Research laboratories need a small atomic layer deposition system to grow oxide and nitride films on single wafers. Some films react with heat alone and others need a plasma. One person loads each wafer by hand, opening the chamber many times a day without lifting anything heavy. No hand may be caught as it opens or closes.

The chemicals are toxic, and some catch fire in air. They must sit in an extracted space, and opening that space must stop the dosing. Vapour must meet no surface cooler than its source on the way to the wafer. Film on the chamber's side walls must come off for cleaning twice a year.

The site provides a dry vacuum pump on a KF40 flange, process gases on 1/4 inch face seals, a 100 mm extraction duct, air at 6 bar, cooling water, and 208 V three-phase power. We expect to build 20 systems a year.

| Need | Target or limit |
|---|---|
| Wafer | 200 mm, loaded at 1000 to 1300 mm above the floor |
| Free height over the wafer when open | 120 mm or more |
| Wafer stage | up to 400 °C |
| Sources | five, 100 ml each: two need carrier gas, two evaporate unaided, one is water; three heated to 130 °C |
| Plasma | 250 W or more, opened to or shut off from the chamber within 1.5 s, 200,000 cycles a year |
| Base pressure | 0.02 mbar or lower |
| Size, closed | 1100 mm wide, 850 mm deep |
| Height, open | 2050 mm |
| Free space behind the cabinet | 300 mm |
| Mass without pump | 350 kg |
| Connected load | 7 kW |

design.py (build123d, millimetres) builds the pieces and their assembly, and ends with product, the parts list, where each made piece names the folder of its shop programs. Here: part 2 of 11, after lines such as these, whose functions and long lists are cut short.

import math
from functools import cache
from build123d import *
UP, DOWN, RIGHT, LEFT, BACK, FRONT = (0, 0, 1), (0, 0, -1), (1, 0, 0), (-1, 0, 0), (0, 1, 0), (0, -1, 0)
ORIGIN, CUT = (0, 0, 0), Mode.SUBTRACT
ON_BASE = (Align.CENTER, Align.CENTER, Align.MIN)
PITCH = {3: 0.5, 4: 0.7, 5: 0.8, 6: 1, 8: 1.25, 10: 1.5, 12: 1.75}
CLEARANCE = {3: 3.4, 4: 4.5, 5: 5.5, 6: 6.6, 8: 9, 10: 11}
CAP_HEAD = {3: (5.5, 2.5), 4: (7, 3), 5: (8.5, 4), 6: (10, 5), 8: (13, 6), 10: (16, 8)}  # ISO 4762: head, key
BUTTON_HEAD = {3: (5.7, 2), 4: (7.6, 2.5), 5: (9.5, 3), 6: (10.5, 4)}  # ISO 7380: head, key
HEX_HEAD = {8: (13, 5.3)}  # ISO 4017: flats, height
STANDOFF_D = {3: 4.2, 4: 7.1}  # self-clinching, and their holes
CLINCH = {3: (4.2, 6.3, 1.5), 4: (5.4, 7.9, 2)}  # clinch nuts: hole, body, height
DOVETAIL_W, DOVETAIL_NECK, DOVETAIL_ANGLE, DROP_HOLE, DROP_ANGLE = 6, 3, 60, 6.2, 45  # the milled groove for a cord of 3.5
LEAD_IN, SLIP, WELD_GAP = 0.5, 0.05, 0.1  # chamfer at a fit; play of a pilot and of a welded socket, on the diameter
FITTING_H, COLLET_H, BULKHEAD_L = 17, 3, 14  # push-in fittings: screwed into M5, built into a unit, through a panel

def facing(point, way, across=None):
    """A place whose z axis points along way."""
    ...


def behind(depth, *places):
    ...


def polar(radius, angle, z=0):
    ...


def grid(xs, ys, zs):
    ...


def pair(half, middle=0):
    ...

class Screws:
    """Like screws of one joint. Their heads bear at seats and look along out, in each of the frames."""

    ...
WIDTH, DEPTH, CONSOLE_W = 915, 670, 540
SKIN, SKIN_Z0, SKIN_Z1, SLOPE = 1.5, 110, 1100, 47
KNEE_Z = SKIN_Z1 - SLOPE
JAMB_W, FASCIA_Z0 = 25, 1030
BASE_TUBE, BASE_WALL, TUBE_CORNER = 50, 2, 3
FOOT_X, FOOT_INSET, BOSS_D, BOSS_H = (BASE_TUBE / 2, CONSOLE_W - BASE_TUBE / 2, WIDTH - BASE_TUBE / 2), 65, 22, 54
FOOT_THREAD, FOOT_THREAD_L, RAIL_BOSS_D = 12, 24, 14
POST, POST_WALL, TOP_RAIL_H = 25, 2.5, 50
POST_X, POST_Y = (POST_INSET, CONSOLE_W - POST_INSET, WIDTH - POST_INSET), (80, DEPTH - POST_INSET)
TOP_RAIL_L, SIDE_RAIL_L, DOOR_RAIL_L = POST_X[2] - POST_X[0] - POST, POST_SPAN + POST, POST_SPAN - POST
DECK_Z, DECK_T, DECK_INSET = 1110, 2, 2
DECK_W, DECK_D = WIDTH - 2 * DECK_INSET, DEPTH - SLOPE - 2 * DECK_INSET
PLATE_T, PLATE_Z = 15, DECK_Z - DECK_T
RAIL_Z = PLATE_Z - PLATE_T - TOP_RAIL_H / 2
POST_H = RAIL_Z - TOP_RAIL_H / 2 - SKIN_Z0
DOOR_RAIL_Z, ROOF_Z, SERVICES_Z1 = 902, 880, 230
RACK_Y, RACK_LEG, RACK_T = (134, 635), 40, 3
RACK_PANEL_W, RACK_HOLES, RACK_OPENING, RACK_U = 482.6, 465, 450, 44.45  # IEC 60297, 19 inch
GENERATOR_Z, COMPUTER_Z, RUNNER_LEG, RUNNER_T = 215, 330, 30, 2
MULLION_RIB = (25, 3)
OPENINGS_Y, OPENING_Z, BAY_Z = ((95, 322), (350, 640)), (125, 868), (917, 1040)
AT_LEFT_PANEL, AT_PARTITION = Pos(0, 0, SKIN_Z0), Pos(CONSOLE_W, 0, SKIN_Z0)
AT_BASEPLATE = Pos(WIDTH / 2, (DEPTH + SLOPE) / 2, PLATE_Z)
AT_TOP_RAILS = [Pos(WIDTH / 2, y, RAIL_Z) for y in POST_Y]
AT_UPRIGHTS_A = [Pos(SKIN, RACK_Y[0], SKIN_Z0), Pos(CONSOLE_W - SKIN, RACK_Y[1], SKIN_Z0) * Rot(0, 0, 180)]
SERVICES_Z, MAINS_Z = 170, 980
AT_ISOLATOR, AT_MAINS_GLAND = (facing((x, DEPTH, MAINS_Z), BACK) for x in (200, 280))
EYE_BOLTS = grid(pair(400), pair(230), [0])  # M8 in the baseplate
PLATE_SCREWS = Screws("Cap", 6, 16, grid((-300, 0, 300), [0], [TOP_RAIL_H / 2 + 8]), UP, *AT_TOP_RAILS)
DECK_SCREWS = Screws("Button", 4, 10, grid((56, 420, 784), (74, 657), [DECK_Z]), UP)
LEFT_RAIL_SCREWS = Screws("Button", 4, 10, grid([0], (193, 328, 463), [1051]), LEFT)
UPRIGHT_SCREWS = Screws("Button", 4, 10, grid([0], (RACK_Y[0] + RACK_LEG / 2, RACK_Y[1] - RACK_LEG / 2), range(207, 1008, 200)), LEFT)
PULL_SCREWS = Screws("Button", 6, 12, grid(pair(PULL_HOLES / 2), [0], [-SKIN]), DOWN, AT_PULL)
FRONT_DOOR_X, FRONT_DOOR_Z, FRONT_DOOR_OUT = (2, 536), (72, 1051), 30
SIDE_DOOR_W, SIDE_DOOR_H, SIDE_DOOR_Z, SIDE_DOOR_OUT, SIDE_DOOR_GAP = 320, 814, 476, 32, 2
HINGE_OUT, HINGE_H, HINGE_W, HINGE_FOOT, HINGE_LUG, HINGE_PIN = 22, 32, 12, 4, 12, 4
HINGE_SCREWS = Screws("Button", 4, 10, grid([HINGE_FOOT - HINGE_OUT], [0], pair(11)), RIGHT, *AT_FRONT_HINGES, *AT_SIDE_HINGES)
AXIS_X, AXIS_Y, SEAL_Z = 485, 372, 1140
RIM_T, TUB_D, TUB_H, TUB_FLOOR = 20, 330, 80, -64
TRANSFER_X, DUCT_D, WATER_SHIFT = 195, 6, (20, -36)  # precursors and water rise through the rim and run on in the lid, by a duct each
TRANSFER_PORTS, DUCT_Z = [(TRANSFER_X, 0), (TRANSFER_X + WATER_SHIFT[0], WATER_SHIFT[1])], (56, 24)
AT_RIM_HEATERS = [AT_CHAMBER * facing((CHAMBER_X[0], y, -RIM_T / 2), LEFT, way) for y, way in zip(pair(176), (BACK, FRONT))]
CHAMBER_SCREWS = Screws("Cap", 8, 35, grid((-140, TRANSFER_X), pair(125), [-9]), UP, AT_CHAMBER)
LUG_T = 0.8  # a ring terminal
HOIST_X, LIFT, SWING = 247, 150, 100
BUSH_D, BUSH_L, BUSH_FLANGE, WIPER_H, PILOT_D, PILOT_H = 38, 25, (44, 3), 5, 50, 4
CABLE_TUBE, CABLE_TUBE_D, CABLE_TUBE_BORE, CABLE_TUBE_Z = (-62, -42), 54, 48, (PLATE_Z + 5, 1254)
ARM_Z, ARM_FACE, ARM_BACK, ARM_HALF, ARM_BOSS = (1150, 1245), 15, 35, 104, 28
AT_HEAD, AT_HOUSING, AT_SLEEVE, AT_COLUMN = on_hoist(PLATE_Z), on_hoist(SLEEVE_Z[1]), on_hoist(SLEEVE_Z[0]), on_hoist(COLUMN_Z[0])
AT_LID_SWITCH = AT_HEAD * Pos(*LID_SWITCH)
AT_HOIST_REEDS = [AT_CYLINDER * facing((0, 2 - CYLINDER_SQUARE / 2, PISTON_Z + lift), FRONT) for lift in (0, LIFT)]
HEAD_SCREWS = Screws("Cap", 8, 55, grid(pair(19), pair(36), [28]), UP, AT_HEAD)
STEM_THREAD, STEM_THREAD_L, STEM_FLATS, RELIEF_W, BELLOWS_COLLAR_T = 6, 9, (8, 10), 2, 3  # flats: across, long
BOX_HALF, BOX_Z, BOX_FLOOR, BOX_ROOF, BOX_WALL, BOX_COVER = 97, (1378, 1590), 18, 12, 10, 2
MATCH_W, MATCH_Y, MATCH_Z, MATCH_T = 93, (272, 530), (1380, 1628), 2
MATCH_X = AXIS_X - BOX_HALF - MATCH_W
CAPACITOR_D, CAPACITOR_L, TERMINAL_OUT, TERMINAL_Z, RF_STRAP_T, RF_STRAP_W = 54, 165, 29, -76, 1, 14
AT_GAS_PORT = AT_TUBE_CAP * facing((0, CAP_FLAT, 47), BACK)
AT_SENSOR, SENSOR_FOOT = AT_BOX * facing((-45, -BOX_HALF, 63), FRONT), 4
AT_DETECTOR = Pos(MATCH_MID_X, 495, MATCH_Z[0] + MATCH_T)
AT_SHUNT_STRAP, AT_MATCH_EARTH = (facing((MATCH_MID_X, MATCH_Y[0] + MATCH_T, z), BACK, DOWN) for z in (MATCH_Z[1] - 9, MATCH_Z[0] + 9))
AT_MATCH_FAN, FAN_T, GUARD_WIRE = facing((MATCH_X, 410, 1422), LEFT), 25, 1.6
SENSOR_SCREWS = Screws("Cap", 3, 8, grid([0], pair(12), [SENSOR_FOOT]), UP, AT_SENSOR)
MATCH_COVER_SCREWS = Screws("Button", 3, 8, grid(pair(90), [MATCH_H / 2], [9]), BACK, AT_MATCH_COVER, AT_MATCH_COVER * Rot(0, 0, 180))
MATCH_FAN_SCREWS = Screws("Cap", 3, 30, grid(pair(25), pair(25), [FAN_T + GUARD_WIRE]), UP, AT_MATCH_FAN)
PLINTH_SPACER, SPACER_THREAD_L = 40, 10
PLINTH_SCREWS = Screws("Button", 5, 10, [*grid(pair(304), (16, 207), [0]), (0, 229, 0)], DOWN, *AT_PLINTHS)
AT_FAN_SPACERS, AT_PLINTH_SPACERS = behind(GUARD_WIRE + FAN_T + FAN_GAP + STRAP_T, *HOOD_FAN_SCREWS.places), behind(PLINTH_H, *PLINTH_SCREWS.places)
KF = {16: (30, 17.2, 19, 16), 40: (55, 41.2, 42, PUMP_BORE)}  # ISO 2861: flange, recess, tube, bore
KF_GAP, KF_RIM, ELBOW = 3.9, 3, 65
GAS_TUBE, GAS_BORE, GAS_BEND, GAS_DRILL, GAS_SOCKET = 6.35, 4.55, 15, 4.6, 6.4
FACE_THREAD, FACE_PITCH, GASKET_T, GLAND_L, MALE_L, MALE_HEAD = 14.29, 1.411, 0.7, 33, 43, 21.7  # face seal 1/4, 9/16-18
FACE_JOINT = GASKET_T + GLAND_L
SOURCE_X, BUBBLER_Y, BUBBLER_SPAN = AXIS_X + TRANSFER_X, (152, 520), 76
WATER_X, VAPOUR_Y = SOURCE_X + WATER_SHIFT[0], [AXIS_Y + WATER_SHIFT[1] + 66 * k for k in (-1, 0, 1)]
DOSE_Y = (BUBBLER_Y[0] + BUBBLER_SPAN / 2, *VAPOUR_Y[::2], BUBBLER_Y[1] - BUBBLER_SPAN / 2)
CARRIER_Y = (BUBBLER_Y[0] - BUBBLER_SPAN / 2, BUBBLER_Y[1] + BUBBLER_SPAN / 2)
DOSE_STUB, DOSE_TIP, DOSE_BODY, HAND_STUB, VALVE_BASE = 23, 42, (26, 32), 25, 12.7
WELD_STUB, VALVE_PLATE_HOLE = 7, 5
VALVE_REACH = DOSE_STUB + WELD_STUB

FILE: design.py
MANIFOLD_Z, MANIFOLD_H, MANIFOLD_X, MANIFOLD_AXIS, MANIFOLD_DUCT = 764, 24, (-VALVE_BASE, 10), 10, GAS_DRILL
GAS_BLOCK_H = MANIFOLD_H - WELD_STUB
MANIFOLD_L, TEE_L = BUBBLER_Y[1] - BUBBLER_Y[0] - 2 * VALVE_REACH, BUBBLER_SPAN - 2 * VALVE_REACH
WATER_BLOCK_W, WATER_BLOCK_Y, WATER_DUCT, PURGE_PORT = 2 * (WATER_SHIFT[0] - MANIFOLD_X[1]), (-50, 10), 5, -36
VALVE_PLATE_T, VALVE_PLATE_L, VALVE_PLATE_Z, PLATE_EAR = 5, 480, (-46, MANIFOLD_H), (50, -78, 44)  # ear: width, reach, top
HANGER_D, HANGER_POINTS, HEATER_MAT_T = 12, grid((-42, -68), pair(112), [0]), 3
POT_D, POT_H, POT_WALL, POT_FLOOR, POT_LID_T, POT_NECK, LEG_SPAN, FILL_THREAD = 45, 115, 2, 3, 6, 70, 30, (8, 1)
POT_TOP = MANIFOLD_Z - VALVE_REACH - DOSE_TIP - FACE_JOINT - 2 * HAND_STUB - POT_NECK
POT_JACKET_D, NECK_JACKET_D, NUT_ROOM, RISER_JACKET_D = POT_D + 16, 40, 23, 20
POT_GRIP, TUBE_GRIP = POT_D - 1, GAS_TUBE - 0.35  # the soft jackets' bores
NECK_JACKET_H = MANIFOLD_Z - VALVE_REACH - DOSE_BODY[1] / 2 - POT_TOP - 0.5
SHELF_Z, SHELF_W, SHELF_L, SHELF_LIP, TRAY, TRAY_T = 355, 272, 600, 25, (190, 198, 45), 1
POT_RACK_X, POT_RACK_L, POT_RACK_H, POT_RACK_T, KEEPER_X = (-100, 14), 240, 85, 3, (-6, 60)  # it steadies the pots that hang on one tube
MFC_X, MFC_L, MFC_AXIS, MFC_HOLES = (780, 840), 124, 12.7, [(-9, -34.5), (9, 34.5)]  # carrier and purge
MFC_Y = DEPTH + MALE_HEAD - MALE_L - FACE_JOINT - MFC_L / 2
MFC_Z, MFC_OUT_Y = ROOF_Z + SKIN + MFC_AXIS, MFC_Y - MFC_L / 2 - FACE_JOINT
# The plasma gas is metered and shut off on the floor of the extracted cabinet
GAS_BASE_X, GAS_BASE_W, GAS_BASE_Y, GAS_BASE_T, GAS_BASE_GRIP = 770, 44, (-165, 55), 15, 4
FEED_Y, PURGE_Y, ROOF_HOLE = 420, VAPOUR_Y[1] + PURGE_PORT, 24  # the nuts pass the roof
RISER_FLANGE_T = 8
RISER_Z = (MANIFOLD_Z + MANIFOLD_H + MALE_L + FACE_JOINT, SEAL_Z - RIM_T - RISER_FLANGE_T)
RISER_JACKET_Z = ROOF_Z - 1  # the foot jacket ends here, and the risers' jackets go on to their flanges
# the tubes' middle lines, from corner to corner
DIP_LEG, OUTLET_LEG = ([(0, BUBBLER_SPAN / 2, POT_NECK), (0, BUBBLER_SPAN / 2, 45), (0, LEG_SPAN / 2, 22), (0, LEG_SPAN / 2, -dip)] for dip in (POT_H - 10, POT_LID_T))
HEADER_X, HEADER_L, HEADER_H, HEADER_BRANCH_D = -50, CARRIER_Y[1] - CARRIER_Y[0], MFC_Z - RISER_Z[0], 4
CARRIER_HEADER = [ORIGIN, (0, 0, HEADER_H), (HEADER_X, 0, HEADER_H), (HEADER_X, HEADER_L, HEADER_H), (0, HEADER_L, HEADER_H), (0, HEADER_L, 0)]
AT_HEADER_BRANCH = facing((HEADER_X, FEED_Y - CARRIER_Y[0], HEADER_H), RIGHT)
CARRIER_FEED = [ORIGIN, *grid((0, SOURCE_X + HEADER_X - MFC_X[0] + 1), [FEED_Y - MFC_OUT_Y], [0])]
AT_FEED_SADDLE = facing((SOURCE_X + HEADER_X - MFC_X[0], FEED_Y - MFC_OUT_Y, 0), BACK)
PURGE_OUT_Y = MFC_OUT_Y - DOSE_STUB - DOSE_TIP - FACE_JOINT
PURGE_LINE = [ORIGIN, (0, PURGE_Y - PURGE_OUT_Y, 0), *grid([WATER_X - MFC_X[1]], [PURGE_Y - PURGE_OUT_Y], (0, -HEADER_H))]

AT_MANIFOLD, AT_SHELF = Pos(SOURCE_X, VAPOUR_Y[1], MANIFOLD_Z), Pos(SOURCE_X, VAPOUR_Y[1], SHELF_Z)
AT_WATER_BLOCK, AT_TEES = Pos(WATER_X, VAPOUR_Y[1], MANIFOLD_Z), [Pos(SOURCE_X, y, MANIFOLD_Z) * Rot(0, 0, turn) for y, turn in zip(CARRIER_Y, (0, 180))]
AT_DOSE_VALVES = [Pos(WATER_X if y == VAPOUR_Y[1] else SOURCE_X, y, MANIFOLD_Z - VALVE_REACH) for y in sorted((*DOSE_Y, *CARRIER_Y, VAPOUR_Y[1]))]
AT_BYPASS_VALVES = [Pos(SOURCE_X, y, MANIFOLD_Z + MANIFOLD_AXIS) for y in BUBBLER_Y]
AT_DOSE_ELBOW = facing((89, 0, 0), UP)  # on the actuator, for the pilot air
AT_HAND_VALVES = [place * Pos(0, 0, -DOSE_TIP - FACE_JOINT - HAND_STUB) * Rot(0, 0, turn) for place, turn in zip(AT_DOSE_VALVES, (-90, 90, 0, 0, 0, -90, 90))]
AT_BUBBLERS = [Pos(SOURCE_X, y, POT_TOP) * Rot(0, 0, turn) for y, turn in zip(BUBBLER_Y, (0, 180))]
AT_VAPOUR_POTS = [Pos(place.position.X, place.position.Y, POT_TOP) for place in AT_DOSE_VALVES[2:5]]  # the middle one holds water
AT_HEATED_POTS = [Pos(AT_BUBBLERS[1].position), *AT_VAPOUR_POTS[::2]]
AT_TRAYS = [AT_SHELF * Pos(0, k * (TRAY[1] + 1)) for k in (-1, 0, 1)]
AT_KEEPER = AT_SHELF * Pos(0, 0, POT_RACK_H + POT_RACK_T)
AT_GAS_BASE = Pos(GAS_BASE_X, MFC_Y, SKIN_Z0 + SKIN + GAS_BASE_T)
AT_MFCS = [*[Pos(x, MFC_Y, ROOF_Z + SKIN) for x in MFC_X], AT_GAS_BASE]
AT_PURGE_VALVE, AT_GAS_VALVE = (place * facing((0, MFC_OUT_Y - MFC_Y - DOSE_STUB, MFC_AXIS), BACK, UP) for place in AT_MFCS[1:])  # a flow controller doesn't shut tight
AT_ROOF_GROMMET, ROOF_GROMMET = Pos(sum(MFC_X) / 2, 470, ROOF_Z + SKIN), (10, 6)  # for the purge valve's pilot hose
AT_RISERS, AT_RISER_FLANGES = ([Pos(AXIS_X + x, AXIS_Y + y, z) for x, y in TRANSFER_PORTS] for z in RISER_Z)
AT_FOOT_JACKET = facing((SOURCE_X + WATER_SHIFT[0] / 2, AXIS_Y + WATER_SHIFT[1] / 2, MANIFOLD_Z + MANIFOLD_H), UP, (-WATER_SHIFT[1], WATER_SHIFT[0], 0))
MANIFOLD_PORTS = [(SOURCE_X, AXIS_Y), (WATER_X, VAPOUR_Y[1]), (WATER_X, PURGE_Y), *[(SOURCE_X, y) for y in CARRIER_Y]]  # risers, purge, carrier
AT_MANIFOLD_MALES = [Pos(x, y, RISER_Z[0] - FACE_JOINT) for x, y in MANIFOLD_PORTS]
AT_GAS_INLETS, AT_SOURCE_MALE = [place * facing((0, DEPTH + MALE_HEAD - MFC_Y, MFC_AXIS), BACK) for place in AT_MFCS], AT_GAS_PORT * Pos(0, 0, MALE_L)
AT_MALES = [*AT_MANIFOLD_MALES, *AT_GAS_INLETS, AT_SOURCE_MALE]
AT_DOSE_TIP = facing((0, 0, -DOSE_TIP), DOWN)
AT_FACE_SEALS = [*[place * AT_DOSE_TIP for place in AT_DOSE_VALVES], *AT_MANIFOLD_MALES,  # 1 to 7; 8 to 12
                 *[place * facing((0, way[1] * MFC_L / 2, MFC_AXIS), way) for way in (FRONT, BACK) for place in AT_MFCS],  # 13 to 18
                 AT_GAS_VALVE * AT_DOSE_TIP, AT_SOURCE_MALE, AT_PURGE_VALVE * AT_DOSE_TIP]  # the ends of the hose; 21

VALVE_HOLES = [(-VALVE_BASE, 8 * side, 8 * side) for side in (-1, 1)]
RISER_SCREWS = Screws("Cap", 4, 16, grid([0], pair(14), [0]), DOWN, *AT_RISER_FLANGES)
HANGER_TOP_SCREWS = Screws("Button", 5, 10, HANGER_POINTS, UP, AT_MANIFOLD * Pos(0, 0, ROOF_Z + SKIN - MANIFOLD_Z))
HANGER_SCREWS = Screws("Button", 5, 12, HANGER_POINTS, DOWN, AT_MANIFOLD * Pos(0, 0, PLATE_EAR[2] - VALVE_PLATE_T))
DOSE_VALVE_SCREWS = Screws("Button", 4, 10, VALVE_HOLES, LEFT, *[place * Pos(-VALVE_PLATE_T, 0, 0) for place in AT_DOSE_VALVES[:3] + AT_DOSE_VALVES[4:] + AT_BYPASS_VALVES])
WATER_VALVE_SCREWS = Screws("Cap", 4, 30, VALVE_HOLES, LEFT, AT_DOSE_VALVES[3] * Pos(-WATER_SHIFT[0] - VALVE_PLATE_T, 0, 0))
MANIFOLD_SCREWS = Screws("Button", 4, 10, grid([-VALVE_BASE - VALVE_PLATE_T], (*pair(120), *pair(40)), [5]), LEFT, AT_MANIFOLD)
MFC_SCREWS = Screws("Button", 4, 8, MFC_HOLES, DOWN, *behind(SKIN, *AT_MFCS[:2]))
PURGE_VALVE_SCREWS = Screws("Button", 4, 8, VALVE_HOLES, LEFT, AT_PURGE_VALVE * Pos(-SKIN, 0, 0))
GAS_UNIT_SCREWS = Screws("Cap", 4, 10, [*MFC_HOLES, *[place.position for place in (AT_GAS_BASE.inverse() * AT_GAS_VALVE * Pos(hole) for hole in VALVE_HOLES)]], DOWN, *behind(GAS_BASE_GRIP, AT_GAS_BASE))
GAS_BASE_SCREWS = Screws("Cap", 4, 20, grid(pair(16), (GAS_BASE_Y[0] + 7, GAS_BASE_Y[1] - 7), [0]), UP, AT_GAS_BASE)
TRAY_POST_SCREWS = Screws("Button", 5, 10, grid(pair(TRAY[0] / 2 + 9), pair(240), [-SKIN]), DOWN, AT_SHELF)
KEEPER_SCREWS = Screws("Cap", 4, 10, grid([4], pair(POT_RACK_L / 2 - 10), [POT_RACK_T]), UP, AT_KEEPER)

# ---------------------------------------------------------------- electrics
PANEL_T, PANEL_H, PANEL_Z, GENERATOR_DEPTH, COMPUTER_DEPTH = 3, 621, 716, 400, 300
DIN_W, DIN_H, DIN_L, DIN_ROW, UNIT_NOSE = 35, 7.5, 400, 170, 45  # EN 60715 top-hat rail; DIN 43880 front
DUCT_W, SIDE_DUCT_W, DUCT_H, DUCT_WALL, DUCT_SLOT, DUCT_SLOT_PITCH = 40, 25, 60, 1.5, 12, 25
SIDE_DUCT_L, SLOT_X = 3 * DIN_ROW + DUCT_W, [DUCT_SLOT_PITCH * (k + 0.5) - DIN_L / 2 for k in range(DIN_L // DUCT_SLOT_PITCH)]
MAINS, CONTROL = 24, 45  # the heights over the plate at which wires of 208 V and of 24 V lie
AT_GENERATOR, AT_COMPUTER, AT_PANEL = (facing((CONSOLE_W / 2, RACK_Y[0], z), FRONT) for z in (GENERATOR_Z, COMPUTER_Z, PANEL_Z))
AT_DIN_RAILS = [AT_PANEL * Pos(0, 200 - DIN_ROW * row, PANEL_T) for row in range(3)]
AT_DUCTS = [AT_DIN_RAILS[0] * Pos(0, DIN_ROW * (0.5 - row), 0) for row in range(4)]
AT_SIDE_DUCTS = [AT_DIN_RAILS[1] * Rot(0, 0, turn) * Pos(0, (DIN_L + SIDE_DUCT_W) / 2 + DUCT_WALL, 0) for turn in (90, -90)]
RAIL_UNITS = {  # row, the duct slot that the first one faces, count; width, height, depth; the wires above and below
    "Main breaker": (0, 1, 1, 72, 85, 70, MAINS, MAINS),
    "Breaker": (0, 3, 7, 18, 85, 70, MAINS, MAINS),
    "Contactor": (0, 11, 1, 45, 77, 92, MAINS, MAINS),
    "Safety relay": (0, 13, 3, 22.5, 90, 112, CONTROL, CONTROL),
    "Power supply": (1, 1, 1, 32, 90, 112, MAINS, CONTROL),
    "DC breaker": (1, 2, 1, 12.5, 80, 80, CONTROL, CONTROL),
    "Controller": (1, 5, 1, 100, 90, 75, CONTROL, CONTROL),
    "Input module": (1, 8, 4, 45, 90, 75, CONTROL, CONTROL),
    "Heater relay": (2, 0, 5, 22.5, 90, 105, MAINS, CONTROL),
    "Twin heater relay": (2, 5, 3, 22.5, 90, 105, MAINS, CONTROL),
    "Temperature limiter": (2, 8, 4, 22.5, 90, 100, MAINS, CONTROL),
    "Terminal": (2, 12, 2, 24.5, 66, 58, CONTROL, CONTROL),
    "Earth terminal": (2, 14, 1, 24.5, 66, 40, MAINS, MAINS),
    "Reset button": (2, 15, 1, 18, 85, 70, CONTROL, CONTROL),
}


def on_rail(unit):
    row, first, count, width, *_ = RAIL_UNITS[unit]
    return [AT_DIN_RAILS[row] * Pos(SLOT_X[first + math.ceil(width / DUCT_SLOT_PITCH) * k], 0, 0) for k in range(count)]


GENERATOR_SCREWS = Screws("Button", 6, 12, grid(pair(RACK_HOLES / 2), pair(28.6), [PANEL_T]), UP, AT_GENERATOR)
COMPUTER_SCREWS = Screws("Button", 6, 12, grid(pair(RACK_HOLES / 2), pair(38.1), [PANEL_T]), UP, AT_COMPUTER)
PANEL_SCREWS = Screws("Button", 6, 12, grid(pair(RACK_HOLES / 2), (*pair(6.5 * RACK_U), *pair(2.5 * RACK_U)), [PANEL_T]), UP, AT_PANEL)
DIN_SCREWS = Screws("Button", 4, 8, grid(pair(180), [0], [1]), UP, *AT_DIN_RAILS)
DUCT_SCREWS = Screws("Button", 4, 8, grid(pair(180), [0], [DUCT_WALL]), UP, *AT_DUCTS, *AT_SIDE_DUCTS)
STUD_FLANGE, MAIN_NUT_H = 1.2, 5.2  # ISO 13918 weld studs for the earth wires
AT_MAIN_EARTH = facing((240, DEPTH - SKIN, MAINS_Z - 60), FRONT)
AT_MAIN_LUGS = [AT_MAIN_EARTH * Pos(0, 0, STUD_FLANGE + (LUG_T + MAIN_NUT_H) * k) for k in range(2)]  # the cord's earth has a nut of its own
AT_FRAME_STUDS = [Pos(x, y, SKIN_Z0 + SKIN) for x, y in ((70, 60), (860, 120), (860, 610), (375, 585))]
AT_PANEL_STUDS = [facing((75, SKIN - FRONT_DOOR_OUT, 205), BACK), *[facing((WIDTH + SIDE_DOOR_OUT - SKIN, y, 220), LEFT) for y in (50, 620)], facing((375, DEPTH - SKIN, 260), FRONT)]
SOCKET_H, SOCKET_FRONT, SOCKET_BACK, SOCKET_ROW = 18, 50, 13, -282  # they lead the panel's wires through the plate
SOCKETS = {"Power socket": ("Mega-Fit 2x4", 32, range(-165, -59, 35)), "Signal socket": ("Micro-Fit 2x12", 45, SLOT_X[7::2])}  # plug, width, places
AT_SOCKETS = {kind: [AT_PANEL * Pos(x, SOCKET_ROW, PANEL_T) for x in xs] for kind, (_, _, xs) in SOCKETS.items()}
SOCKET_SCREWS = Screws("Button", 3, 8, grid([0], pair(14), [3]), UP, *AT_SOCKETS["Power socket"], *AT_SOCKETS["Signal socket"])
AT_PANEL_GROMMET = AT_PANEL * Pos(-212, SOCKET_ROW, PANEL_T)
POT_PROBE_Z, POT_LEAD_Z, PILOTS_Y, PARTITION_GROMMET = 474, 524, 268, (25, 18)
AT_PARTITION_GROMMETS = [facing((CONSOLE_W - SKIN, y, z), LEFT) for y, z in ((255, POT_LEAD_Z), (200, POT_PROBE_Z), (PILOTS_Y, 840), (470, 228), (570, 200))]
AT_LEAD_HOLES, LEAD_HOLE = [Pos(270, place.position.Y, DECK_Z) for place in AT_RIM_HEATERS], 14
ISOLATOR, ISOLATOR_FLANGE, ISOLATOR_FLANGE_T = (50, 46, 76), 72, 4
ISOLATOR_SCREWS = Screws("Button", 4, 10, grid(pair(30), pair(30), [ISOLATOR_FLANGE_T]), UP, AT_ISOLATOR)
CABLE_TRAY_W, CABLE_TRAY_D, CABLE_TRAY_Z, CABLE_TRAY_LIPS = 440, 190, 404, (28, 15)
AT_CABLE_TRAY = Pos(CONSOLE_W / 2, RACK_Y[0], CABLE_TRAY_Z)
CABLE_TRAY_SCREWS = Screws("Button", 6, 12, grid(pair(RACK_HOLES / 2), [-SKIN], [-17]), FRONT, AT_CABLE_TRAY)
# The heaters' own leads end in terminal blocks: on the hoist arm, under the baseplate, on the cable tray. Each lead has a way to itself, and bridges join the ways of one net.
HEATER_WAYS = [ways.split() for ways in ("LID_HEAT LID_HEAT JACKET_HEAT LID_B LID_B LID_B PE",
                                         "RIM_HEAT RIM_B RIM_HEAT RIM_B PE STAGE_HEAT STAGE_B SPOOL_HEAT RISER_HEAT RISER_HEAT LINE_B LINE_B LINE_B",
                                         "POT1_HEAT POT2_HEAT POT3_HEAT LINE_HEAT FOOT_HEAT LINE_B LINE_B LINE_B LINE_B LINE_B PE PE PE")]
WAY_PITCH, HEATER_TERMINAL, HEATER_TERMINAL_FOOT = 5, (30, 24), 9
HEATER_TERMINAL_HOLES = [WAY_PITCH * len(ways) + 11 for ways in HEATER_WAYS]
AT_HEATER_TERMINALS = [Pos(HOIST_X + (ARM_BACK - ARM_BOSS) / 2, AXIS_Y, ARM_Z[1]), facing((230, 145, PLATE_Z - PLATE_T), DOWN, FRONT), facing((330, 245, CABLE_TRAY_Z), UP, BACK)]
HEATER_TERMINAL_SCREWS = [Screws("Cap", 4, 16, grid(pair(holes / 2), [0], [HEATER_TERMINAL_FOOT]), UP, place) for holes, place in zip(HEATER_TERMINAL_HOLES, AT_HEATER_TERMINALS)]
AT_CONSOLE_FAN = facing((400, DEPTH - SKIN, 700), FRONT)
CONSOLE_FAN_SCREWS = Screws("Cap", 4, 30, grid(pair(52.5), pair(52.5), [FAN_T + GUARD_WIRE]), UP, AT_CONSOLE_FAN)
AT_INLETS = [AT_GENERATOR * facing((-180, 35, -GENERATOR_DEPTH - 2), DOWN), AT_COMPUTER * facing((-180, 0, -COMPUTER_DEPTH - 2), DOWN)]  # IEC 60320 C14
AT_COAX_PLUGS = [AT_GENERATOR * facing((-120, 25, -GENERATOR_DEPTH), DOWN, BACK), AT_DETECTOR * facing(ORIGIN, DOWN, LEFT)]
AT_COAX_TAIL, COAX_TAIL_L = facing((0, 0, 28), RIGHT), 22
ISLAND, REGULATOR_FOOT = (180, 85, 65), 3
AT_ISLAND, AT_REGULATOR = (facing((CONSOLE_W - SKIN, y, z), LEFT) for y, z in ((400, 500), (520, 340)))
AT_ISLAND_PILOTS = [AT_ISLAND * facing((x, -ISLAND[1] / 2, 38), FRONT) for x in range(-70, 81, 15)]
AT_ISLAND_GAS = AT_ISLAND * facing((-10, ISLAND[1] / 2, 38), BACK)
AT_ISLAND_GAUGE = AT_ISLAND * facing((80, -ISLAND[1] / 2, 56), FRONT)
AT_ISLAND_OUTLETS = [AT_ISLAND * Pos(x, 0, ISLAND[2]) for x in (-70, -55, 55, 70)]
AT_ISLAND_BUS, AT_ISLAND_INLET = (AT_ISLAND * facing((way[0] * ISLAND[0] / 2, 0, 38), way) for way in (LEFT, RIGHT))
AT_REGULATOR_PORTS = [AT_REGULATOR * facing((way[0] * 20, 0, 22), way) for way in (RIGHT, LEFT)]
AT_FLOW_SWITCH, FLOW_SWITCH = facing((290, DEPTH - SKIN, 210), FRONT), (70, 24, 22)
AT_FLOW_PORTS = [AT_FLOW_SWITCH * Pos(x, 0, FLOW_SWITCH[2]) for x in pair(22)]  # to the union, from the coil
AT_EXTRACTION_SWITCH, EXTRACTION_SWITCH_H = facing((620, DEPTH - SKIN, 760), FRONT), 32
ISLAND_SCREWS = Screws("Button", 4, 10, grid(pair(80), pair(30), [-SKIN]), DOWN, AT_ISLAND)
REGULATOR_SCREWS = Screws("Button", 4, 8, grid(pair(27), [12], [REGULATOR_FOOT]), UP, AT_REGULATOR)
EXTRACTION_SCREWS = Screws("Button", 4, 10, grid(pair(18), [0], [-SKIN]), DOWN, AT_EXTRACTION_SWITCH)
FLOW_SWITCH_SCREWS = Screws("Button", 4, 8, grid(pair(12), [0], [-SKIN]), DOWN, AT_FLOW_SWITCH)

CLINCH_NUTS = {4: {  # by thread, and by the sheet that they are pressed into; the rear hinges screw into a post
    "Left panel-1": HINGE_SCREWS.nuts(HINGE_FOOT + SKIN)[:4],
    "Right wall-1": HINGE_SCREWS.nuts(HINGE_FOOT + SKIN)[4:8],
    "Shunt strap-1": behind(-RF_STRAP_T, AT_SHUNT_STRAP),
    "Partition-1": REGULATOR_SCREWS.nuts(REGULATOR_FOOT + SKIN),
    "Mains panel-1": ISOLATOR_SCREWS.nuts(ISOLATOR_FLANGE_T + SKIN),
    "Cabinet floor-1": GAS_BASE_SCREWS.nuts(GAS_BASE_T + SKIN),
    "Rear panel-1": CONSOLE_FAN_SCREWS.nuts(GUARD_WIRE + FAN_T + SKIN),
    "Cable tray-1": HEATER_TERMINAL_SCREWS[2].nuts(HEATER_TERMINAL_FOOT + SKIN),
}, 3: {
    "Match cover-1": MATCH_COVER_SCREWS.nuts(2 * MATCH_T) + MATCH_FAN_SCREWS.nuts(GUARD_WIRE + FAN_T + MATCH_T),
    "Source front cover-1": SENSOR_SCREWS.nuts(SENSOR_FOOT + BOX_COVER),
}}
CLINCH_SIZE = {sheet: d for d, sheets in CLINCH_NUTS.items() for sheet in sheets}
# The fixed end of the lid's umbilical is clamped to a flat bar that hangs from the frame's left rail.
ANCHOR_T, LOOP_Y, LOOP_Z, LOOP_D, LOOP_CLAMP, LOOP_CLAMP_HOLES = 6, 520, 920, 21, (59, 30, 21), 40  # a half of the clamp: long, wide, high
ANCHOR_H = RAIL_Z - TOP_RAIL_H / 2 - LOOP_Z
AT_ANCHOR = facing((SKIN + TUBE_CORNER, LOOP_Y, LOOP_Z), RIGHT)
AT_LOOP_CLAMP = AT_ANCHOR * Pos(0, 0, ANCHOR_T + LOOP_CLAMP[2])
LOOP_CLAMP_SCREWS = Screws("Cap", 6, 50, grid(pair(LOOP_CLAMP_HOLES / 2), [0], [LOOP_CLAMP[2]]), UP, AT_LOOP_CLAMP)
TIE_MOUNT_H, PARTITION_X, UNDER_Z, PLUG_Z = 4.5, CONSOLE_W - SKIN, PLATE_Z - PLATE_T, PANEL_Z + SOCKET_ROW
LANES = {  # rows of tie mounts: what they stick on, the first one's place and facing; the bundle's direction and diameter; how far on the others stand
    "cover": ("Match cover-1", (MATCH_X, 298, 1595), LEFT, DOWN, 5, 57),
    "arm": ("Hoist arm-1", (272, 322, ARM_Z[1]), UP, RIGHT, 8),
    "left front": ("Left panel-1", (SKIN, 370, 570), RIGHT, UP, 12, 150, 300),
    "left rear": ("Left panel-1", (SKIN, 570, 600), RIGHT, UP, 17),
    "mains riser": ("Rack upright B-2", (22, RACK_Y[1] - RACK_T, 860), FRONT, DOWN, 12, 120, 240, 360),
    "mains": ("Left panel-1", (SKIN, 530, PLUG_Z), RIGHT, FRONT, 12, 140, 280),
    "cords": ("Left panel-1", (SKIN, 390, 411), RIGHT, BACK, 14, 80),
    "heater riser": ("Mounting plate-1", (175, RACK_Y[0], 580), BACK, UP, 8, 140, 280, 420),
    "fascia riser": ("Mounting plate-1", (307, RACK_Y[0], 580), BACK, UP, 12, 140, 280, 420),
    "gauge riser": ("Mounting plate-1", (357, RACK_Y[0], 580), BACK, UP, 12, 120, 240, 380),
    "gauge turn": ("Mounting plate-1", (400, RACK_Y[0], 872), BACK, RIGHT, 10),
    "rail left": ("Top rail-1", (165, POST_Y[0], RAIL_Z - TOP_RAIL_H / 2), DOWN, LEFT, 4),
    "rail right": ("Top rail-1", (365, POST_Y[0], RAIL_Z - TOP_RAIL_H / 2), DOWN, RIGHT, 4),
    "bay front": ("Top rail-1", (390, POST_Y[0] + POST / 2, RAIL_Z), BACK, RIGHT, 12, 148, 296, 444),
    "bay side": ("Right rail-1", (POST_X[2] - POST / 2, 160, RAIL_Z), LEFT, BACK, 12, 140, 280),
    "under front": ("Baseplate-1", (290, 134, UNDER_Z), DOWN, RIGHT, 8, 145),
    "under left": ("Baseplate-1", (306, 245, UNDER_Z), DOWN, BACK, 6, 255),
    "riser probe": ("Baseplate-1", (625, 180, UNDER_Z), DOWN, BACK, 3),
    "reed": ("Hoist cylinder-1", (HOIST_X + 13, AT_HOIST_REEDS[0].position.Y, 530), FRONT, UP, 3),
    "passage": ("Partition-1", (PARTITION_X, 240, 872), LEFT, BACK, 7, 100, 185, 300),
    "rack": ("Partition-1", (PARTITION_X, 370, 425), LEFT, BACK, 9, 140),
    "fan riser": ("Partition-1", (PARTITION_X, 550, 520), LEFT, UP, 4, 120),
    "isolation": ("Partition-1", (PARTITION_X, 480, 630), LEFT, UP, 4, 60),
    "gas pilot": ("Partition-1", (PARTITION_X, 400, 340), LEFT, DOWN, 4),
    "gas hose": ("Cabinet floor-1", (640, 330, SKIN_Z0 + SKIN), UP, BACK, 8, 120),
    "gas signals": ("Rear wall-1", (620, DEPTH - SKIN, 325), FRONT, RIGHT, 6, 90),
    "vent": ("Partition-1", (PARTITION_X, 582, 610), LEFT, UP, 6, 140),
    "pot leads": ("Partition-1", (CONSOLE_W, 345, POT_LEAD_Z), RIGHT, BACK, 8, 40, 155),
    "manifold lead": ("Partition-1", (CONSOLE_W, 366, 600), RIGHT, UP, 7, 115),
    "pot probes": ("Partition-1", (CONSOLE_W, 370, POT_PROBE_Z), RIGHT, BACK, 8, 125),
    "foot probe": ("Partition-1", (CONSOLE_W, 500, 856), RIGHT, FRONT, 3, 85),
    "cabinet rear": ("Partition-1", (CONSOLE_W, 570, 580), RIGHT, UP, 6, 140),
    "recess": ("Partition-1", (CONSOLE_W, 96, 600), RIGHT, UP, 4, 140),
    "roof": ("Cabinet roof-1", (610, PILOTS_Y, ROOF_Z), DOWN, RIGHT, 15, 95),
    "roof front": ("Cabinet roof-1", (755, 225, ROOF_Z), DOWN, FRONT, 9, 45),
    "roof rear": ("Cabinet roof-1", (755, 315, ROOF_Z), DOWN, BACK, 11, 55, 130, 175),
    "keys": ("Cabinet roof-1", (610, 96, ROOF_Z), DOWN, RIGHT, 4, 120),
}
MOUNTS = {f"{name} {k}" if others else name: (host, facing(Vector(at) + Vector(along) * far, out, tuple(Vector(along).cross(Vector(out)))), along, bundle)
          for name, (host, at, out, along, bundle, *others) in LANES.items() for k, far in enumerate((0, *others), 1)}


# ================================================================ features
def block(xs, ys, zs, mode=Mode.ADD):
    with Locations((sum(xs) / 2, sum(ys) / 2, sum(zs) / 2)):
        Box(abs(xs[1] - xs[0]), abs(ys[1] - ys[0]), abs(zs[1] - zs[0]), mode=mode)


def boss(d, zs, *places, mode=Mode.ADD):
    """A cylinder between two heights, on the z axis of each place."""
    with Locations(*[(place if isinstance(place, Location) else Pos(*place)) * Pos(0, 0, min(zs)) for place in places or [ORIGIN]]):
        Cylinder(d / 2, abs(zs[1] - zs[0]), align=ON_BASE, mode=mode)


def bore(d, zs, *places):
    boss(d, zs, *places, mode=CUT)


def seen_from(piece, *places):
    """Places of the product, in the coordinates of the piece that stands at piece."""
    return [piece.inverse() * place for place in places]


def outline(points, plane=Plane.XY):
    """A polygon; a third number rounds that corner."""
    with BuildSketch(plane) as sketch:
        corners = [point[:2] for point in points]
        area = sum(a[0] * b[1] - a[1] * b[0] for a, b in zip(corners, corners[1:] + corners[:1]))
        Polygon(*(corners if area > 0 else corners[::-1]), align=None)
        for u, v, radius in (point for point in points if len(point) > 2):
            fillet(sketch.vertices().sort_by_distance((u, v, 0))[0], radius)
    return sketch.sketch


def prism(points, span, plane=Plane.XY, mode=Mode.ADD):
    extrude(outline(points, plane.offset(span[0])), span[1] - span[0], dir=plane.z_dir, mode=mode)


def rectangle(us, vs, radius=None):
    return [(u, v, radius) if radius else (u, v) for u, v in ((us[0], vs[0]), (us[1], vs[0]), (us[1], vs[1]), (us[0], vs[1]))]


def hexagon(flats, zs, place=Location(), mode=Mode.ADD):
    prism([polar(flats / math.sqrt(3), turn)[:2] for turn in range(0, 360, 60)], zs, Plane(place), mode)


def turned(profile, place=Location(), mode=Mode.ADD):
    """A profile of (radius, height) revolved about the z axis of place."""
    revolve(outline(profile, Plane(place * Plane.XZ.location)), Axis(place.position, Plane(place).z_dir), mode=mode)


def folded(points, t, span, plane=Plane.XY, thicknesses=1):
    """Sheet that lies left of a line, bent at each corner to an inside radius of so many thicknesses."""
    line, inside = [Vector(*point) for point in points], thicknesses * t
    ways = [(b - a).normalized() for a, b in zip(line, line[1:])]
    near, far = [], []
    for point, before, after in zip(line, ways[:1] + ways, ways + ways[-1:]):
        other = point + Vector(UP).cross(before + after) * (t / (1 + before.dot(after)))
        bend = before.cross(after).Z
        radii = ((), ()) if abs(bend) < 1e-6 else ((inside + t,), (inside,)) if bend > 0 else ((inside,), (inside + t,))
        near.append((point.X, point.Y, *radii[0]))
        far.append((other.X, other.Y, *radii[1]))
    prism(near + far[::-1], span, plane)


def pan(width, height, depth, t):
    """A sheet on z = 0 with four edges folded up; the corners close, with a relief at their root."""
    x, y, bend = width / 2, height / 2, 2 * t
    folded([(-x, depth), (-x, 0), (x, 0), (x, depth)], t, pair(y - bend), Plane.XZ)
    folded([(-y, depth), (-y, 0), (y, 0), (y, depth)], t, pair(x - bend), Plane.YZ)
    for side in (-1, 1):
        block((side * x, side * (x - t)), pair(y), (bend, depth))
        block(pair(x - t - 0.2), (side * y, side * (y - t)), (bend, depth))


def box_tube(width, height, wall, span, plane=Plane.YZ):
    prism(rectangle(pair(width / 2), pair(height / 2), TUBE_CORNER), span, plane)
    prism(rectangle(pair(width / 2 - wall), pair(height / 2 - wall), TUBE_CORNER - wall), span, plane, CUT)


def bent_tube(points):
    with BuildLine() as path:
        FilletPolyline(*points, radius=GAS_BEND)
    with BuildSketch(Plane(points[0], z_dir=Vector(points[1]) - Vector(points[0]))) as section:
        Circle(GAS_TUBE / 2)
        Circle(GAS_BORE / 2, mode=CUT)
    sweep(section.sketch, path.line)


def perforate(place, d, points, t):
    bore(d, pair(t), *[place * Pos(*point) for point in points])


def slots(place, length, width, points, t):
    """Upright slots with round ends."""
    with BuildSketch(Plane(place)) as sketch:
        with Locations(*points):
            SlotOverall(length, width, rotation=90)
    extrude(sketch.sketch, t, both=True, mode=CUT)


def field(pitch, columns, rows):
    return [(pitch * (i - (columns - 1) / 2), pitch * (j - (rows - 1) / 2)) for i in range(columns) for j in range(rows)]


def counterbore_d(d):
    return CAP_HEAD[d][0] + 1


def clearance_holes(piece, *sets, counterbore=0):
    for screws in sets:
        places = seen_from(piece, *screws.places)
        bore(CLEARANCE[screws.d], (-screws.length, 0), *places)
        if counterbore:
            bore(counterbore_d(screws.d), (0, counterbore), *places)


def clinch_holes(piece, sheet, t=SKIN):
    d = CLINCH_SIZE[sheet]
    bore(CLINCH[d][0], (-t, 0), *seen_from(piece, *CLINCH_NUTS[d][sheet]))


def thread_hole(d, length, *places, pitch=None):
    """For a thread that goes in by length: tapped two pitches past its tip, and drilled two more."""
    pitch = pitch or PITCH[d]
    bore(d, (-length - 2 * pitch, 0), *places)
    bore(d - pitch, (-length - 4 * pitch, 0), *places)


def tapped_holes(piece, *sets, through=False):
    for screws in sets:
        thread_hole(screws.d, screws.length + screws.d * through, *seen_from(piece, *screws.places))


def lead_in(d, *places):
    """A chamfer at the mouth of a bore that looks along the z axis of each place."""
    with Locations(*[place * Pos(0, 0, -LEAD_IN) for place in places]):
        Cone(d / 2, d / 2 + LEAD_IN, LEAD_IN, align=ON_BASE, mode=CUT)


def pilot(d, root, end):
    """The profile of a spigot for a bore of d, from its shoulder to its chamfered end."""
    r = (d - SLIP) / 2
    return [(r, root), (r, end - math.copysign(LEAD_IN, end - root)), (r - LEAD_IN, end)]


def stud(d, root, end):
    """The profile of a threaded end, from its relief groove to the axis."""
    r, low, way = d / 2, d / 2 - 0.7 * PITCH[d], math.copysign(1, end - root)
    return [(low, root), (low, root + way * RELIEF_W), (r, root + way * RELIEF_W), (r, end - way * (r - low)), (low, end), (0, end)]


def groove_depth(ring):
    return round(0.76 * ring[1], 1)


def groove_profile(ring, face=0, way=1):
    """An O-ring's groove in a face at this height that looks up (1) or down (-1)."""
    return rectangle((ring[0] / 2, ring[0] / 2 + 1.3 * ring[1]), (face - way * groove_depth(ring), face))


def seal_groove(ring, place=Location()):
    turned(groove_profile(ring), place, CUT)


def dovetail(ring):
    """The profile of a turned groove that keeps its O-ring overhead."""
    middle, depth, mouth = sum(ring) / 2, groove_depth(ring), 0.44 * ring[1]
    floor = mouth + depth * math.tan(math.radians(30))
    return [(middle - mouth, 0), (middle + mouth, 0), (middle + floor, depth, 0.4), (middle - floor, depth, 0.4)]


def milled_dovetail(ring, place=Location()):
    """A groove that keeps a valve's O-ring as it leaves its seat, with the hole where the cutter goes in."""
    middle, depth, floor, mouth = sum(ring) / 2, groove_depth(ring), DOVETAIL_W / 2, DOVETAIL_NECK / 2
    flank = [(mouth, 0), (mouth, (floor - mouth) * math.tan(math.radians(DOVETAIL_ANGLE)) - depth), (floor, -depth)]
    turned([(middle + r, z) for r, z in flank] + [(middle - r, z) for r, z in flank[::-1]], place, CUT)
    bore(DROP_HOLE, (-depth, 0), place * Pos(polar(middle, DROP_ANGLE)))


def in_groove(ring, place):
    return place * Pos(0, 0, ring[1] / 2 - groove_depth(ring))


def kf_profile(size, face=0, way=1):
    """An ISO 2861 flange from its bore round to its tube, with its face at this height, looking up (1) or down (-1)."""
    flange, recess, tube, inside = KF[size]
    root = KF_RIM + (flange - tube) / 2 * math.tan(math.radians(15))
    return [(r, face - way * depth, *radius) for r, depth, *radius in ((inside / 2, 2.5), (recess / 2, 2.5), (recess / 2, 0), (flange / 2, 0), (flange / 2, KF_RIM), (tube / 2, root, 2))]


def kf_port(size, place, length):
    """A flange that looks along the z axis of place, on a tube of that length."""
    turned([*kf_profile(size), (KF[size][2] / 2, -length), (KF[size][3] / 2, -length)], place)


def bead(place):
    with Locations(place * Pos(0, 0, -0.8)):
        Torus(7.85 / 2, 0.8)


def face_seal_male(place, length):
    """A 1/4 male face seal with its bead at place, on a tube stub."""
    turned([(0, -0.4), (6.1, -0.4), (6.1, -4.8), (FACE_THREAD / 2, -4.8), (FACE_THREAD / 2, -15.7), (GAS_TUBE / 2, -15.7), (GAS_TUBE / 2, -length), (0, -length)], place)
    hexagon(15.9, (-MALE_HEAD, -15.7), place)
    bead(place)


# ================================================================ standard parts
@cache
def make_cap_screw(d, length):
    head, key = CAP_HEAD[d]
    with BuildPart() as screw:
        turned([(0, -length), (0.38 * d, -length), (d / 2, 0.12 * d - length), (d / 2, 0), (head / 2, 0), (head / 2, 0.9 * d), (0.45 * head, d), (0, d)])
        hexagon(key, (0.45 * d, d), mode=CUT)
    return screw.part


@cache
def make_button_screw(d, length):
    (head, key), high = BUTTON_HEAD[d], 0.55 * d
    with BuildPart() as screw:
        with BuildSketch(Plane.XZ):
            with BuildLine():
                Polyline((0.3 * head, high), (0, high), (0, -length), (0.38 * d, -length), (d / 2, 0.12 * d - length), (d / 2, 0), (head / 2, 0), (head / 2, 0.15 * high))
                ThreePointArc((head / 2, 0.15 * high), (0.42 * head, 0.62 * high), (0.3 * head, high))
            make_face()
        revolve(axis=Axis.Z)
        hexagon(key, (0.4 * high, high), mode=CUT)
    return screw.part


@cache
def make_hex_screw(d, length):
    flats, high = HEX_HEAD[d]
    with BuildPart() as screw:
        hexagon(flats, (0, high))
        turned([(flats / 2, high), (flats, high), (flats, high - flats / 2 * math.tan(math.radians(30)))], mode=CUT)
        turned([(0, -length), (0.38 * d, -length), (d / 2, 0.12 * d - length), (d / 2, 0), (0, 0)])
    return screw.part


@cache
def make_nut(d, flats, height):
    with BuildPart() as nut:
        hexagon(flats, (0, height))
        bore(d, (0, height))
    return nut.part


@cache
def make_clinch_nut(d):
    with BuildPart() as nut:
        hole, body, height = CLINCH[d]
        turned([(d / 2, -0.9), (hole / 2, -0.9), (hole / 2, 0), (body / 2, 0), (body / 2, height), (d / 2, height)])
    return nut.part


@cache
def make_sleeve(outside, inside, length):
    """Spacers, bushes, straight tubes and bearing rings."""
    with BuildPart() as sleeve:
        boss(outside, (0, length))
        bore(inside, (0, length))
    return sleeve.part


def make_standoff(d, length):
    return make_sleeve(STANDOFF_D[d], d, length)


def pressed_sleeve(outside, inside, length):
    with BuildPart() as sleeve:
        boss(outside, (0, length))
        bore(inside, (0, length))
        chamfer(sleeve.edges().filter_by(GeomType.CIRCLE), LEAD_IN)
    return sleeve.part


@cache
def make_weld_stud(d, length):
    with BuildPart() as weld_stud:
        boss(d + 1.5, (0, STUD_FLANGE))
        boss(d, (0, length))
    return weld_stud.part


@cache
def make_air_fitting(hose):
    with BuildPart() as fitting:
        boss(5, (-4, 0))
        hexagon(hose + 4, (0, 6))
        boss(hose + 3.6, (6, FITTING_H - 3))
        boss(hose + 2, (6, FITTING_H))
        bore(2.5, (-4, FITTING_H))
    return fitting.part


def air_ports(piece, *places):
    """M5 ports, each on a small flat."""
    for port in seen_from(piece, *places):
        bore(12, (0, 2), port)
        bore(5, (-5, 0), port)


@cache
def make_pin(d, length):
    with BuildPart() as pin:
        boss(d, (0, length))
        chamfer(pin.edges().filter_by(GeomType.CIRCLE), 0.4)
    return pin.part


@cache
def make_o_ring(ring):
    with BuildPart() as seal:
        Torus(sum(ring) / 2, ring[1] / 2)
    return seal.part


@cache
def make_foot():
    with BuildPart() as foot:
        turned([(0, 0), (30, 0, 2), (30, 16, 3), (13, 28), (6, 28), (6, 100), (0, 100)])
        hexagon(19, (28, 38))
    return foot.part


@cache
def make_bulkhead(thread, flats, passage, out):
    with BuildPart() as fitting:
        turned([(0, -BULKHEAD_L), (thread / 2, -BULKHEAD_L), (thread / 2, 0), (flats / 2 - 1, 0), (flats / 2 - 1, out, 2), (0, out)])
        hexagon(flats, (0, 5))
        bore(passage, (-BULKHEAD_L, out))
    return fitting.part


@cache
def make_fan(size, holes, d):
    with BuildPart() as fan:
        boss(size, (0, FAN_T))
        for span in ((0, 4), (FAN_T - 4, FAN_T)):
            prism(rectangle(pair(size / 2 + 0.2), pair(size / 2 + 0.2), 5), span)
        corners = grid(pair(holes / 2), pair(holes / 2), [0])
        boss(8, (0, FAN_T), *corners)
        bore(size - 4, (0, FAN_T))
        boss(0.4 * size, (0, FAN_T - 2))
        with Locations(Pos(0, 0, 1.5), Pos(0, 0, 1.5) * Rot(0, 0, 90)):
            Box(size - 2, 4, 3)
        with Locations(*[Rot(0, 0, 72 * k) * Pos(0.3 * size, 0, 13) * Rot(35, 0, 0) for k in range(5)]):
            Box(0.28 * size, 0.2 * size, 1.5)
        bore(CLEARANCE[d], (0, FAN_T), *corners)
    return fan.part


@cache
def make_fan_guard(size, holes, d):
    with BuildPart() as guard:
        corners, r = grid(pair(holes / 2), pair(holes / 2), [0]), GUARD_WIRE / 2
        boss(CLEARANCE[d] + 2 * GUARD_WIRE, (0, GUARD_WIRE), *corners)
        with Locations(Rot(0, 0, 45), Rot(0, 0, -45)):
            Box(holes * math.sqrt(2), GUARD_WIRE, GUARD_WIRE, align=ON_BASE)
        with Locations((0, 0, 2.5 * r)):
            for ring in range(size // 2 - 3, 5, -6):
                Torus(ring, r)
        bore(CLEARANCE[d], (0, GUARD_WIRE), *corners)
    return guard.part


@cache
def make_grommet(hole, passage, t):
    """In a wall under z = 0."""
    with BuildPart() as grommet:
        r, lip = hole / 2, hole / 2 + 1.5
        turned([(passage / 2, 2, 1), (lip, 2, 1), (lip, 0), (r, 0), (r, -t), (lip, -t), (lip, -t - 2, 1), (passage / 2, -t - 2, 1)])
    return grommet.part


# ================================================================ frame
def mitred_rail(length):
    box_tube(BASE_TUBE, BASE_TUBE, BASE_WALL, pair(length / 2))
    half = BASE_TUBE / 2
    for end in (-1, 1):
        prism([(end * length / 2, -half), (end * length / 2, half), (end * (length / 2 - BASE_TUBE), half)], pair(half), mode=CUT)


def foot_holes():
    bore(BOSS_D, pair(BASE_TUBE / 2), *grid(pair(DEPTH / 2 - FOOT_INSET), [0], [0]))


@cache
def make_base_rail():
    with BuildPart() as rail:
        mitred_rail(WIDTH)
    return rail.part


@cache
def make_base_side_rail():
    with BuildPart() as rail:
        mitred_rail(DEPTH)
        foot_holes()
    return rail.part


def make_base_middle_rail():
    with BuildPart() as rail:
        box_tube(BASE_TUBE, BASE_TUBE, BASE_WALL, pair(DEPTH / 2 - BASE_TUBE))
        foot_holes()
    return rail.part


def drilled_post(place, *sets):
    with BuildPart() as post:
        box_tube(POST, POST, POST_WALL, (0, POST_H), Plane.XY)
        tapped_holes(place, *sets)
    return post.part


def drilled_rail(length, height, place, *sets):
    with BuildPart() as rail:
        box_tube(POST, height, POST_WALL, pair(length / 2))
        tapped_holes(place, *sets)
    return rail.part


@cache
def make_top_rail():
    with BuildPart() as rail:
        box_tube(POST, TOP_RAIL_H, POST_WALL, pair(TOP_RAIL_L / 2))
        bore(RAIL_BOSS_D, (-2 * TOP_RAIL_H, 0), *seen_from(AT_TOP_RAILS[0], *PLATE_SCREWS.places))
    return rail.part


@cache
def make_rail_boss():
    with BuildPart() as insert:
        boss(RAIL_BOSS_D - WELD_GAP, (-TOP_RAIL_H, 0))
        thread_hole(PLATE_SCREWS.d, 10, Location())
    return insert.part


@cache
def make_foot_boss():
    with BuildPart() as insert:
        boss(BOSS_D - WELD_GAP, (0, BOSS_H))
        bore(FOOT_THREAD, (0, FOOT_THREAD_L))
        bore(FOOT_THREAD + 1, (FOOT_THREAD_L, BOSS_H))
    return insert.part


@cache
def make_rack_runner():
    with BuildPart() as runner:
        folded([(0, RUNNER_LEG), (0, 0), (RUNNER_LEG, 0)], RUNNER_T, pair((RACK_Y[1] - RACK_Y[0]) / 2 - 0.5), Plane.XZ)
    return runner.part


def make_mullion_rib():
    with BuildPart() as rib:
        block((-MULLION_RIB[0], 0), (0, MULLION_RIB[1]), (0, OPENING_Z[1] - OPENING_Z[0]))
    return rib.part


@cache
def make_rack_upright_a():
    with BuildPart() as upright:
        folded([(0, RACK_LEG), (0, 0), ((CONSOLE_W - RACK_OPENING) / 2 - SKIN, 0)], RACK_T, (0, POST_H))
        tapped_holes(AT_UPRIGHTS_A[0], UPRIGHT_SCREWS, GENERATOR_SCREWS, COMPUTER_SCREWS, CABLE_TRAY_SCREWS, PANEL_SCREWS)
    return upright.part


@cache
def make_rack_upright_b():
    other_hand = make_rack_upright_a()
    with BuildPart() as upright:
        mirror(other_hand, Plane.YZ)
    return upright.part


def make_baseplate():
    with BuildPart() as plate:
        prism(rectangle(pair(DECK_W / 2 - 4), pair(DECK_D / 2 - 4), 6), (-PLATE_T, 0))
        chamber, hoist = seen_from(AT_BASEPLATE, Pos(AXIS_X, AXIS_Y, PLATE_Z), AT_HEAD)
        bore(TUB_D + 10, (-PLATE_T, 0), chamber)
        prism(rectangle((0, TRANSFER_PORTS[1][0] + 25), (TRANSFER_PORTS[1][1] - 25, 25), 12), (-PLATE_T, 0), Plane(chamber), CUT)
        bore(PILOT_D, (-PLATE_T, 0), hoist)
        bore(CABLE_TUBE_D, (-PLATE_T, 0), hoist * Pos(*CABLE_TUBE))
        clearance_holes(AT_BASEPLATE, PLATE_SCREWS, counterbore=7)
        clearance_holes(AT_BASEPLATE, HEAD_SCREWS)
        bore(20, (-PLATE_T, 0), *seen_from(AT_BASEPLATE, AT_LID_SWITCH))
        bore(8, (-PLATE_T, 0), *EYE_BOLTS)
        bore(LEAD_HOLE, (-PLATE_T - DECK_T, 0), *seen_from(AT_BASEPLATE, *AT_LEAD_HOLES))
        bore(HEATER_TERMINAL_SCREWS[1].d, (-HEATER_TERMINAL_FOOT - PLATE_T, 0), *seen_from(AT_BASEPLATE, *HEATER_TERMINAL_SCREWS[1].places))
        thread_hole(PLINTH_SCREWS.d, SPACER_THREAD_L, *seen_from(AT_BASEPLATE, *AT_PLINTH_SPACERS))
        tapped_holes(AT_BASEPLATE, DECK_SCREWS)
        tapped_holes(AT_BASEPLATE, CHAMBER_SCREWS, through=True)
    return plate.part


# ================================================================ skin
SKIN_H, KNEE_H = SKIN_Z1 - SKIN_Z0, KNEE_Z - SKIN_Z0
CABINET_W = WIDTH - SKIN - CONSOLE_W


def console_side(hand):
    """A side of the console, with the door's jamb folded toward hand; the fascia lies on its sloping edge."""
    bend, inset, lip = 2 * SKIN, SKIN * math.sqrt(2), FASCIA_Z0 - SKIN_Z0
    edge = [(bend, 0), (DEPTH, 0), (DEPTH, SKIN_H), (SLOPE + inset, SKIN_H), (SKIN, KNEE_H + SKIN - inset, SKIN), (SKIN, lip), (bend, lip)]
    prism(edge, sorted((0, hand * SKIN)), Plane.YZ)
    folded([(0, 2 * bend), (0, 0), (hand * JAMB_W, 0)][::hand], SKIN, (0, lip - SKIN))


def make_left_panel():
    with BuildPart() as panel:
        console_side(1)
        clearance_holes(AT_LEFT_PANEL, LEFT_RAIL_SCREWS, UPRIGHT_SCREWS, PULL_SCREWS)
        clinch_holes(AT_LEFT_PANEL, "Left panel-1")
    return panel.part
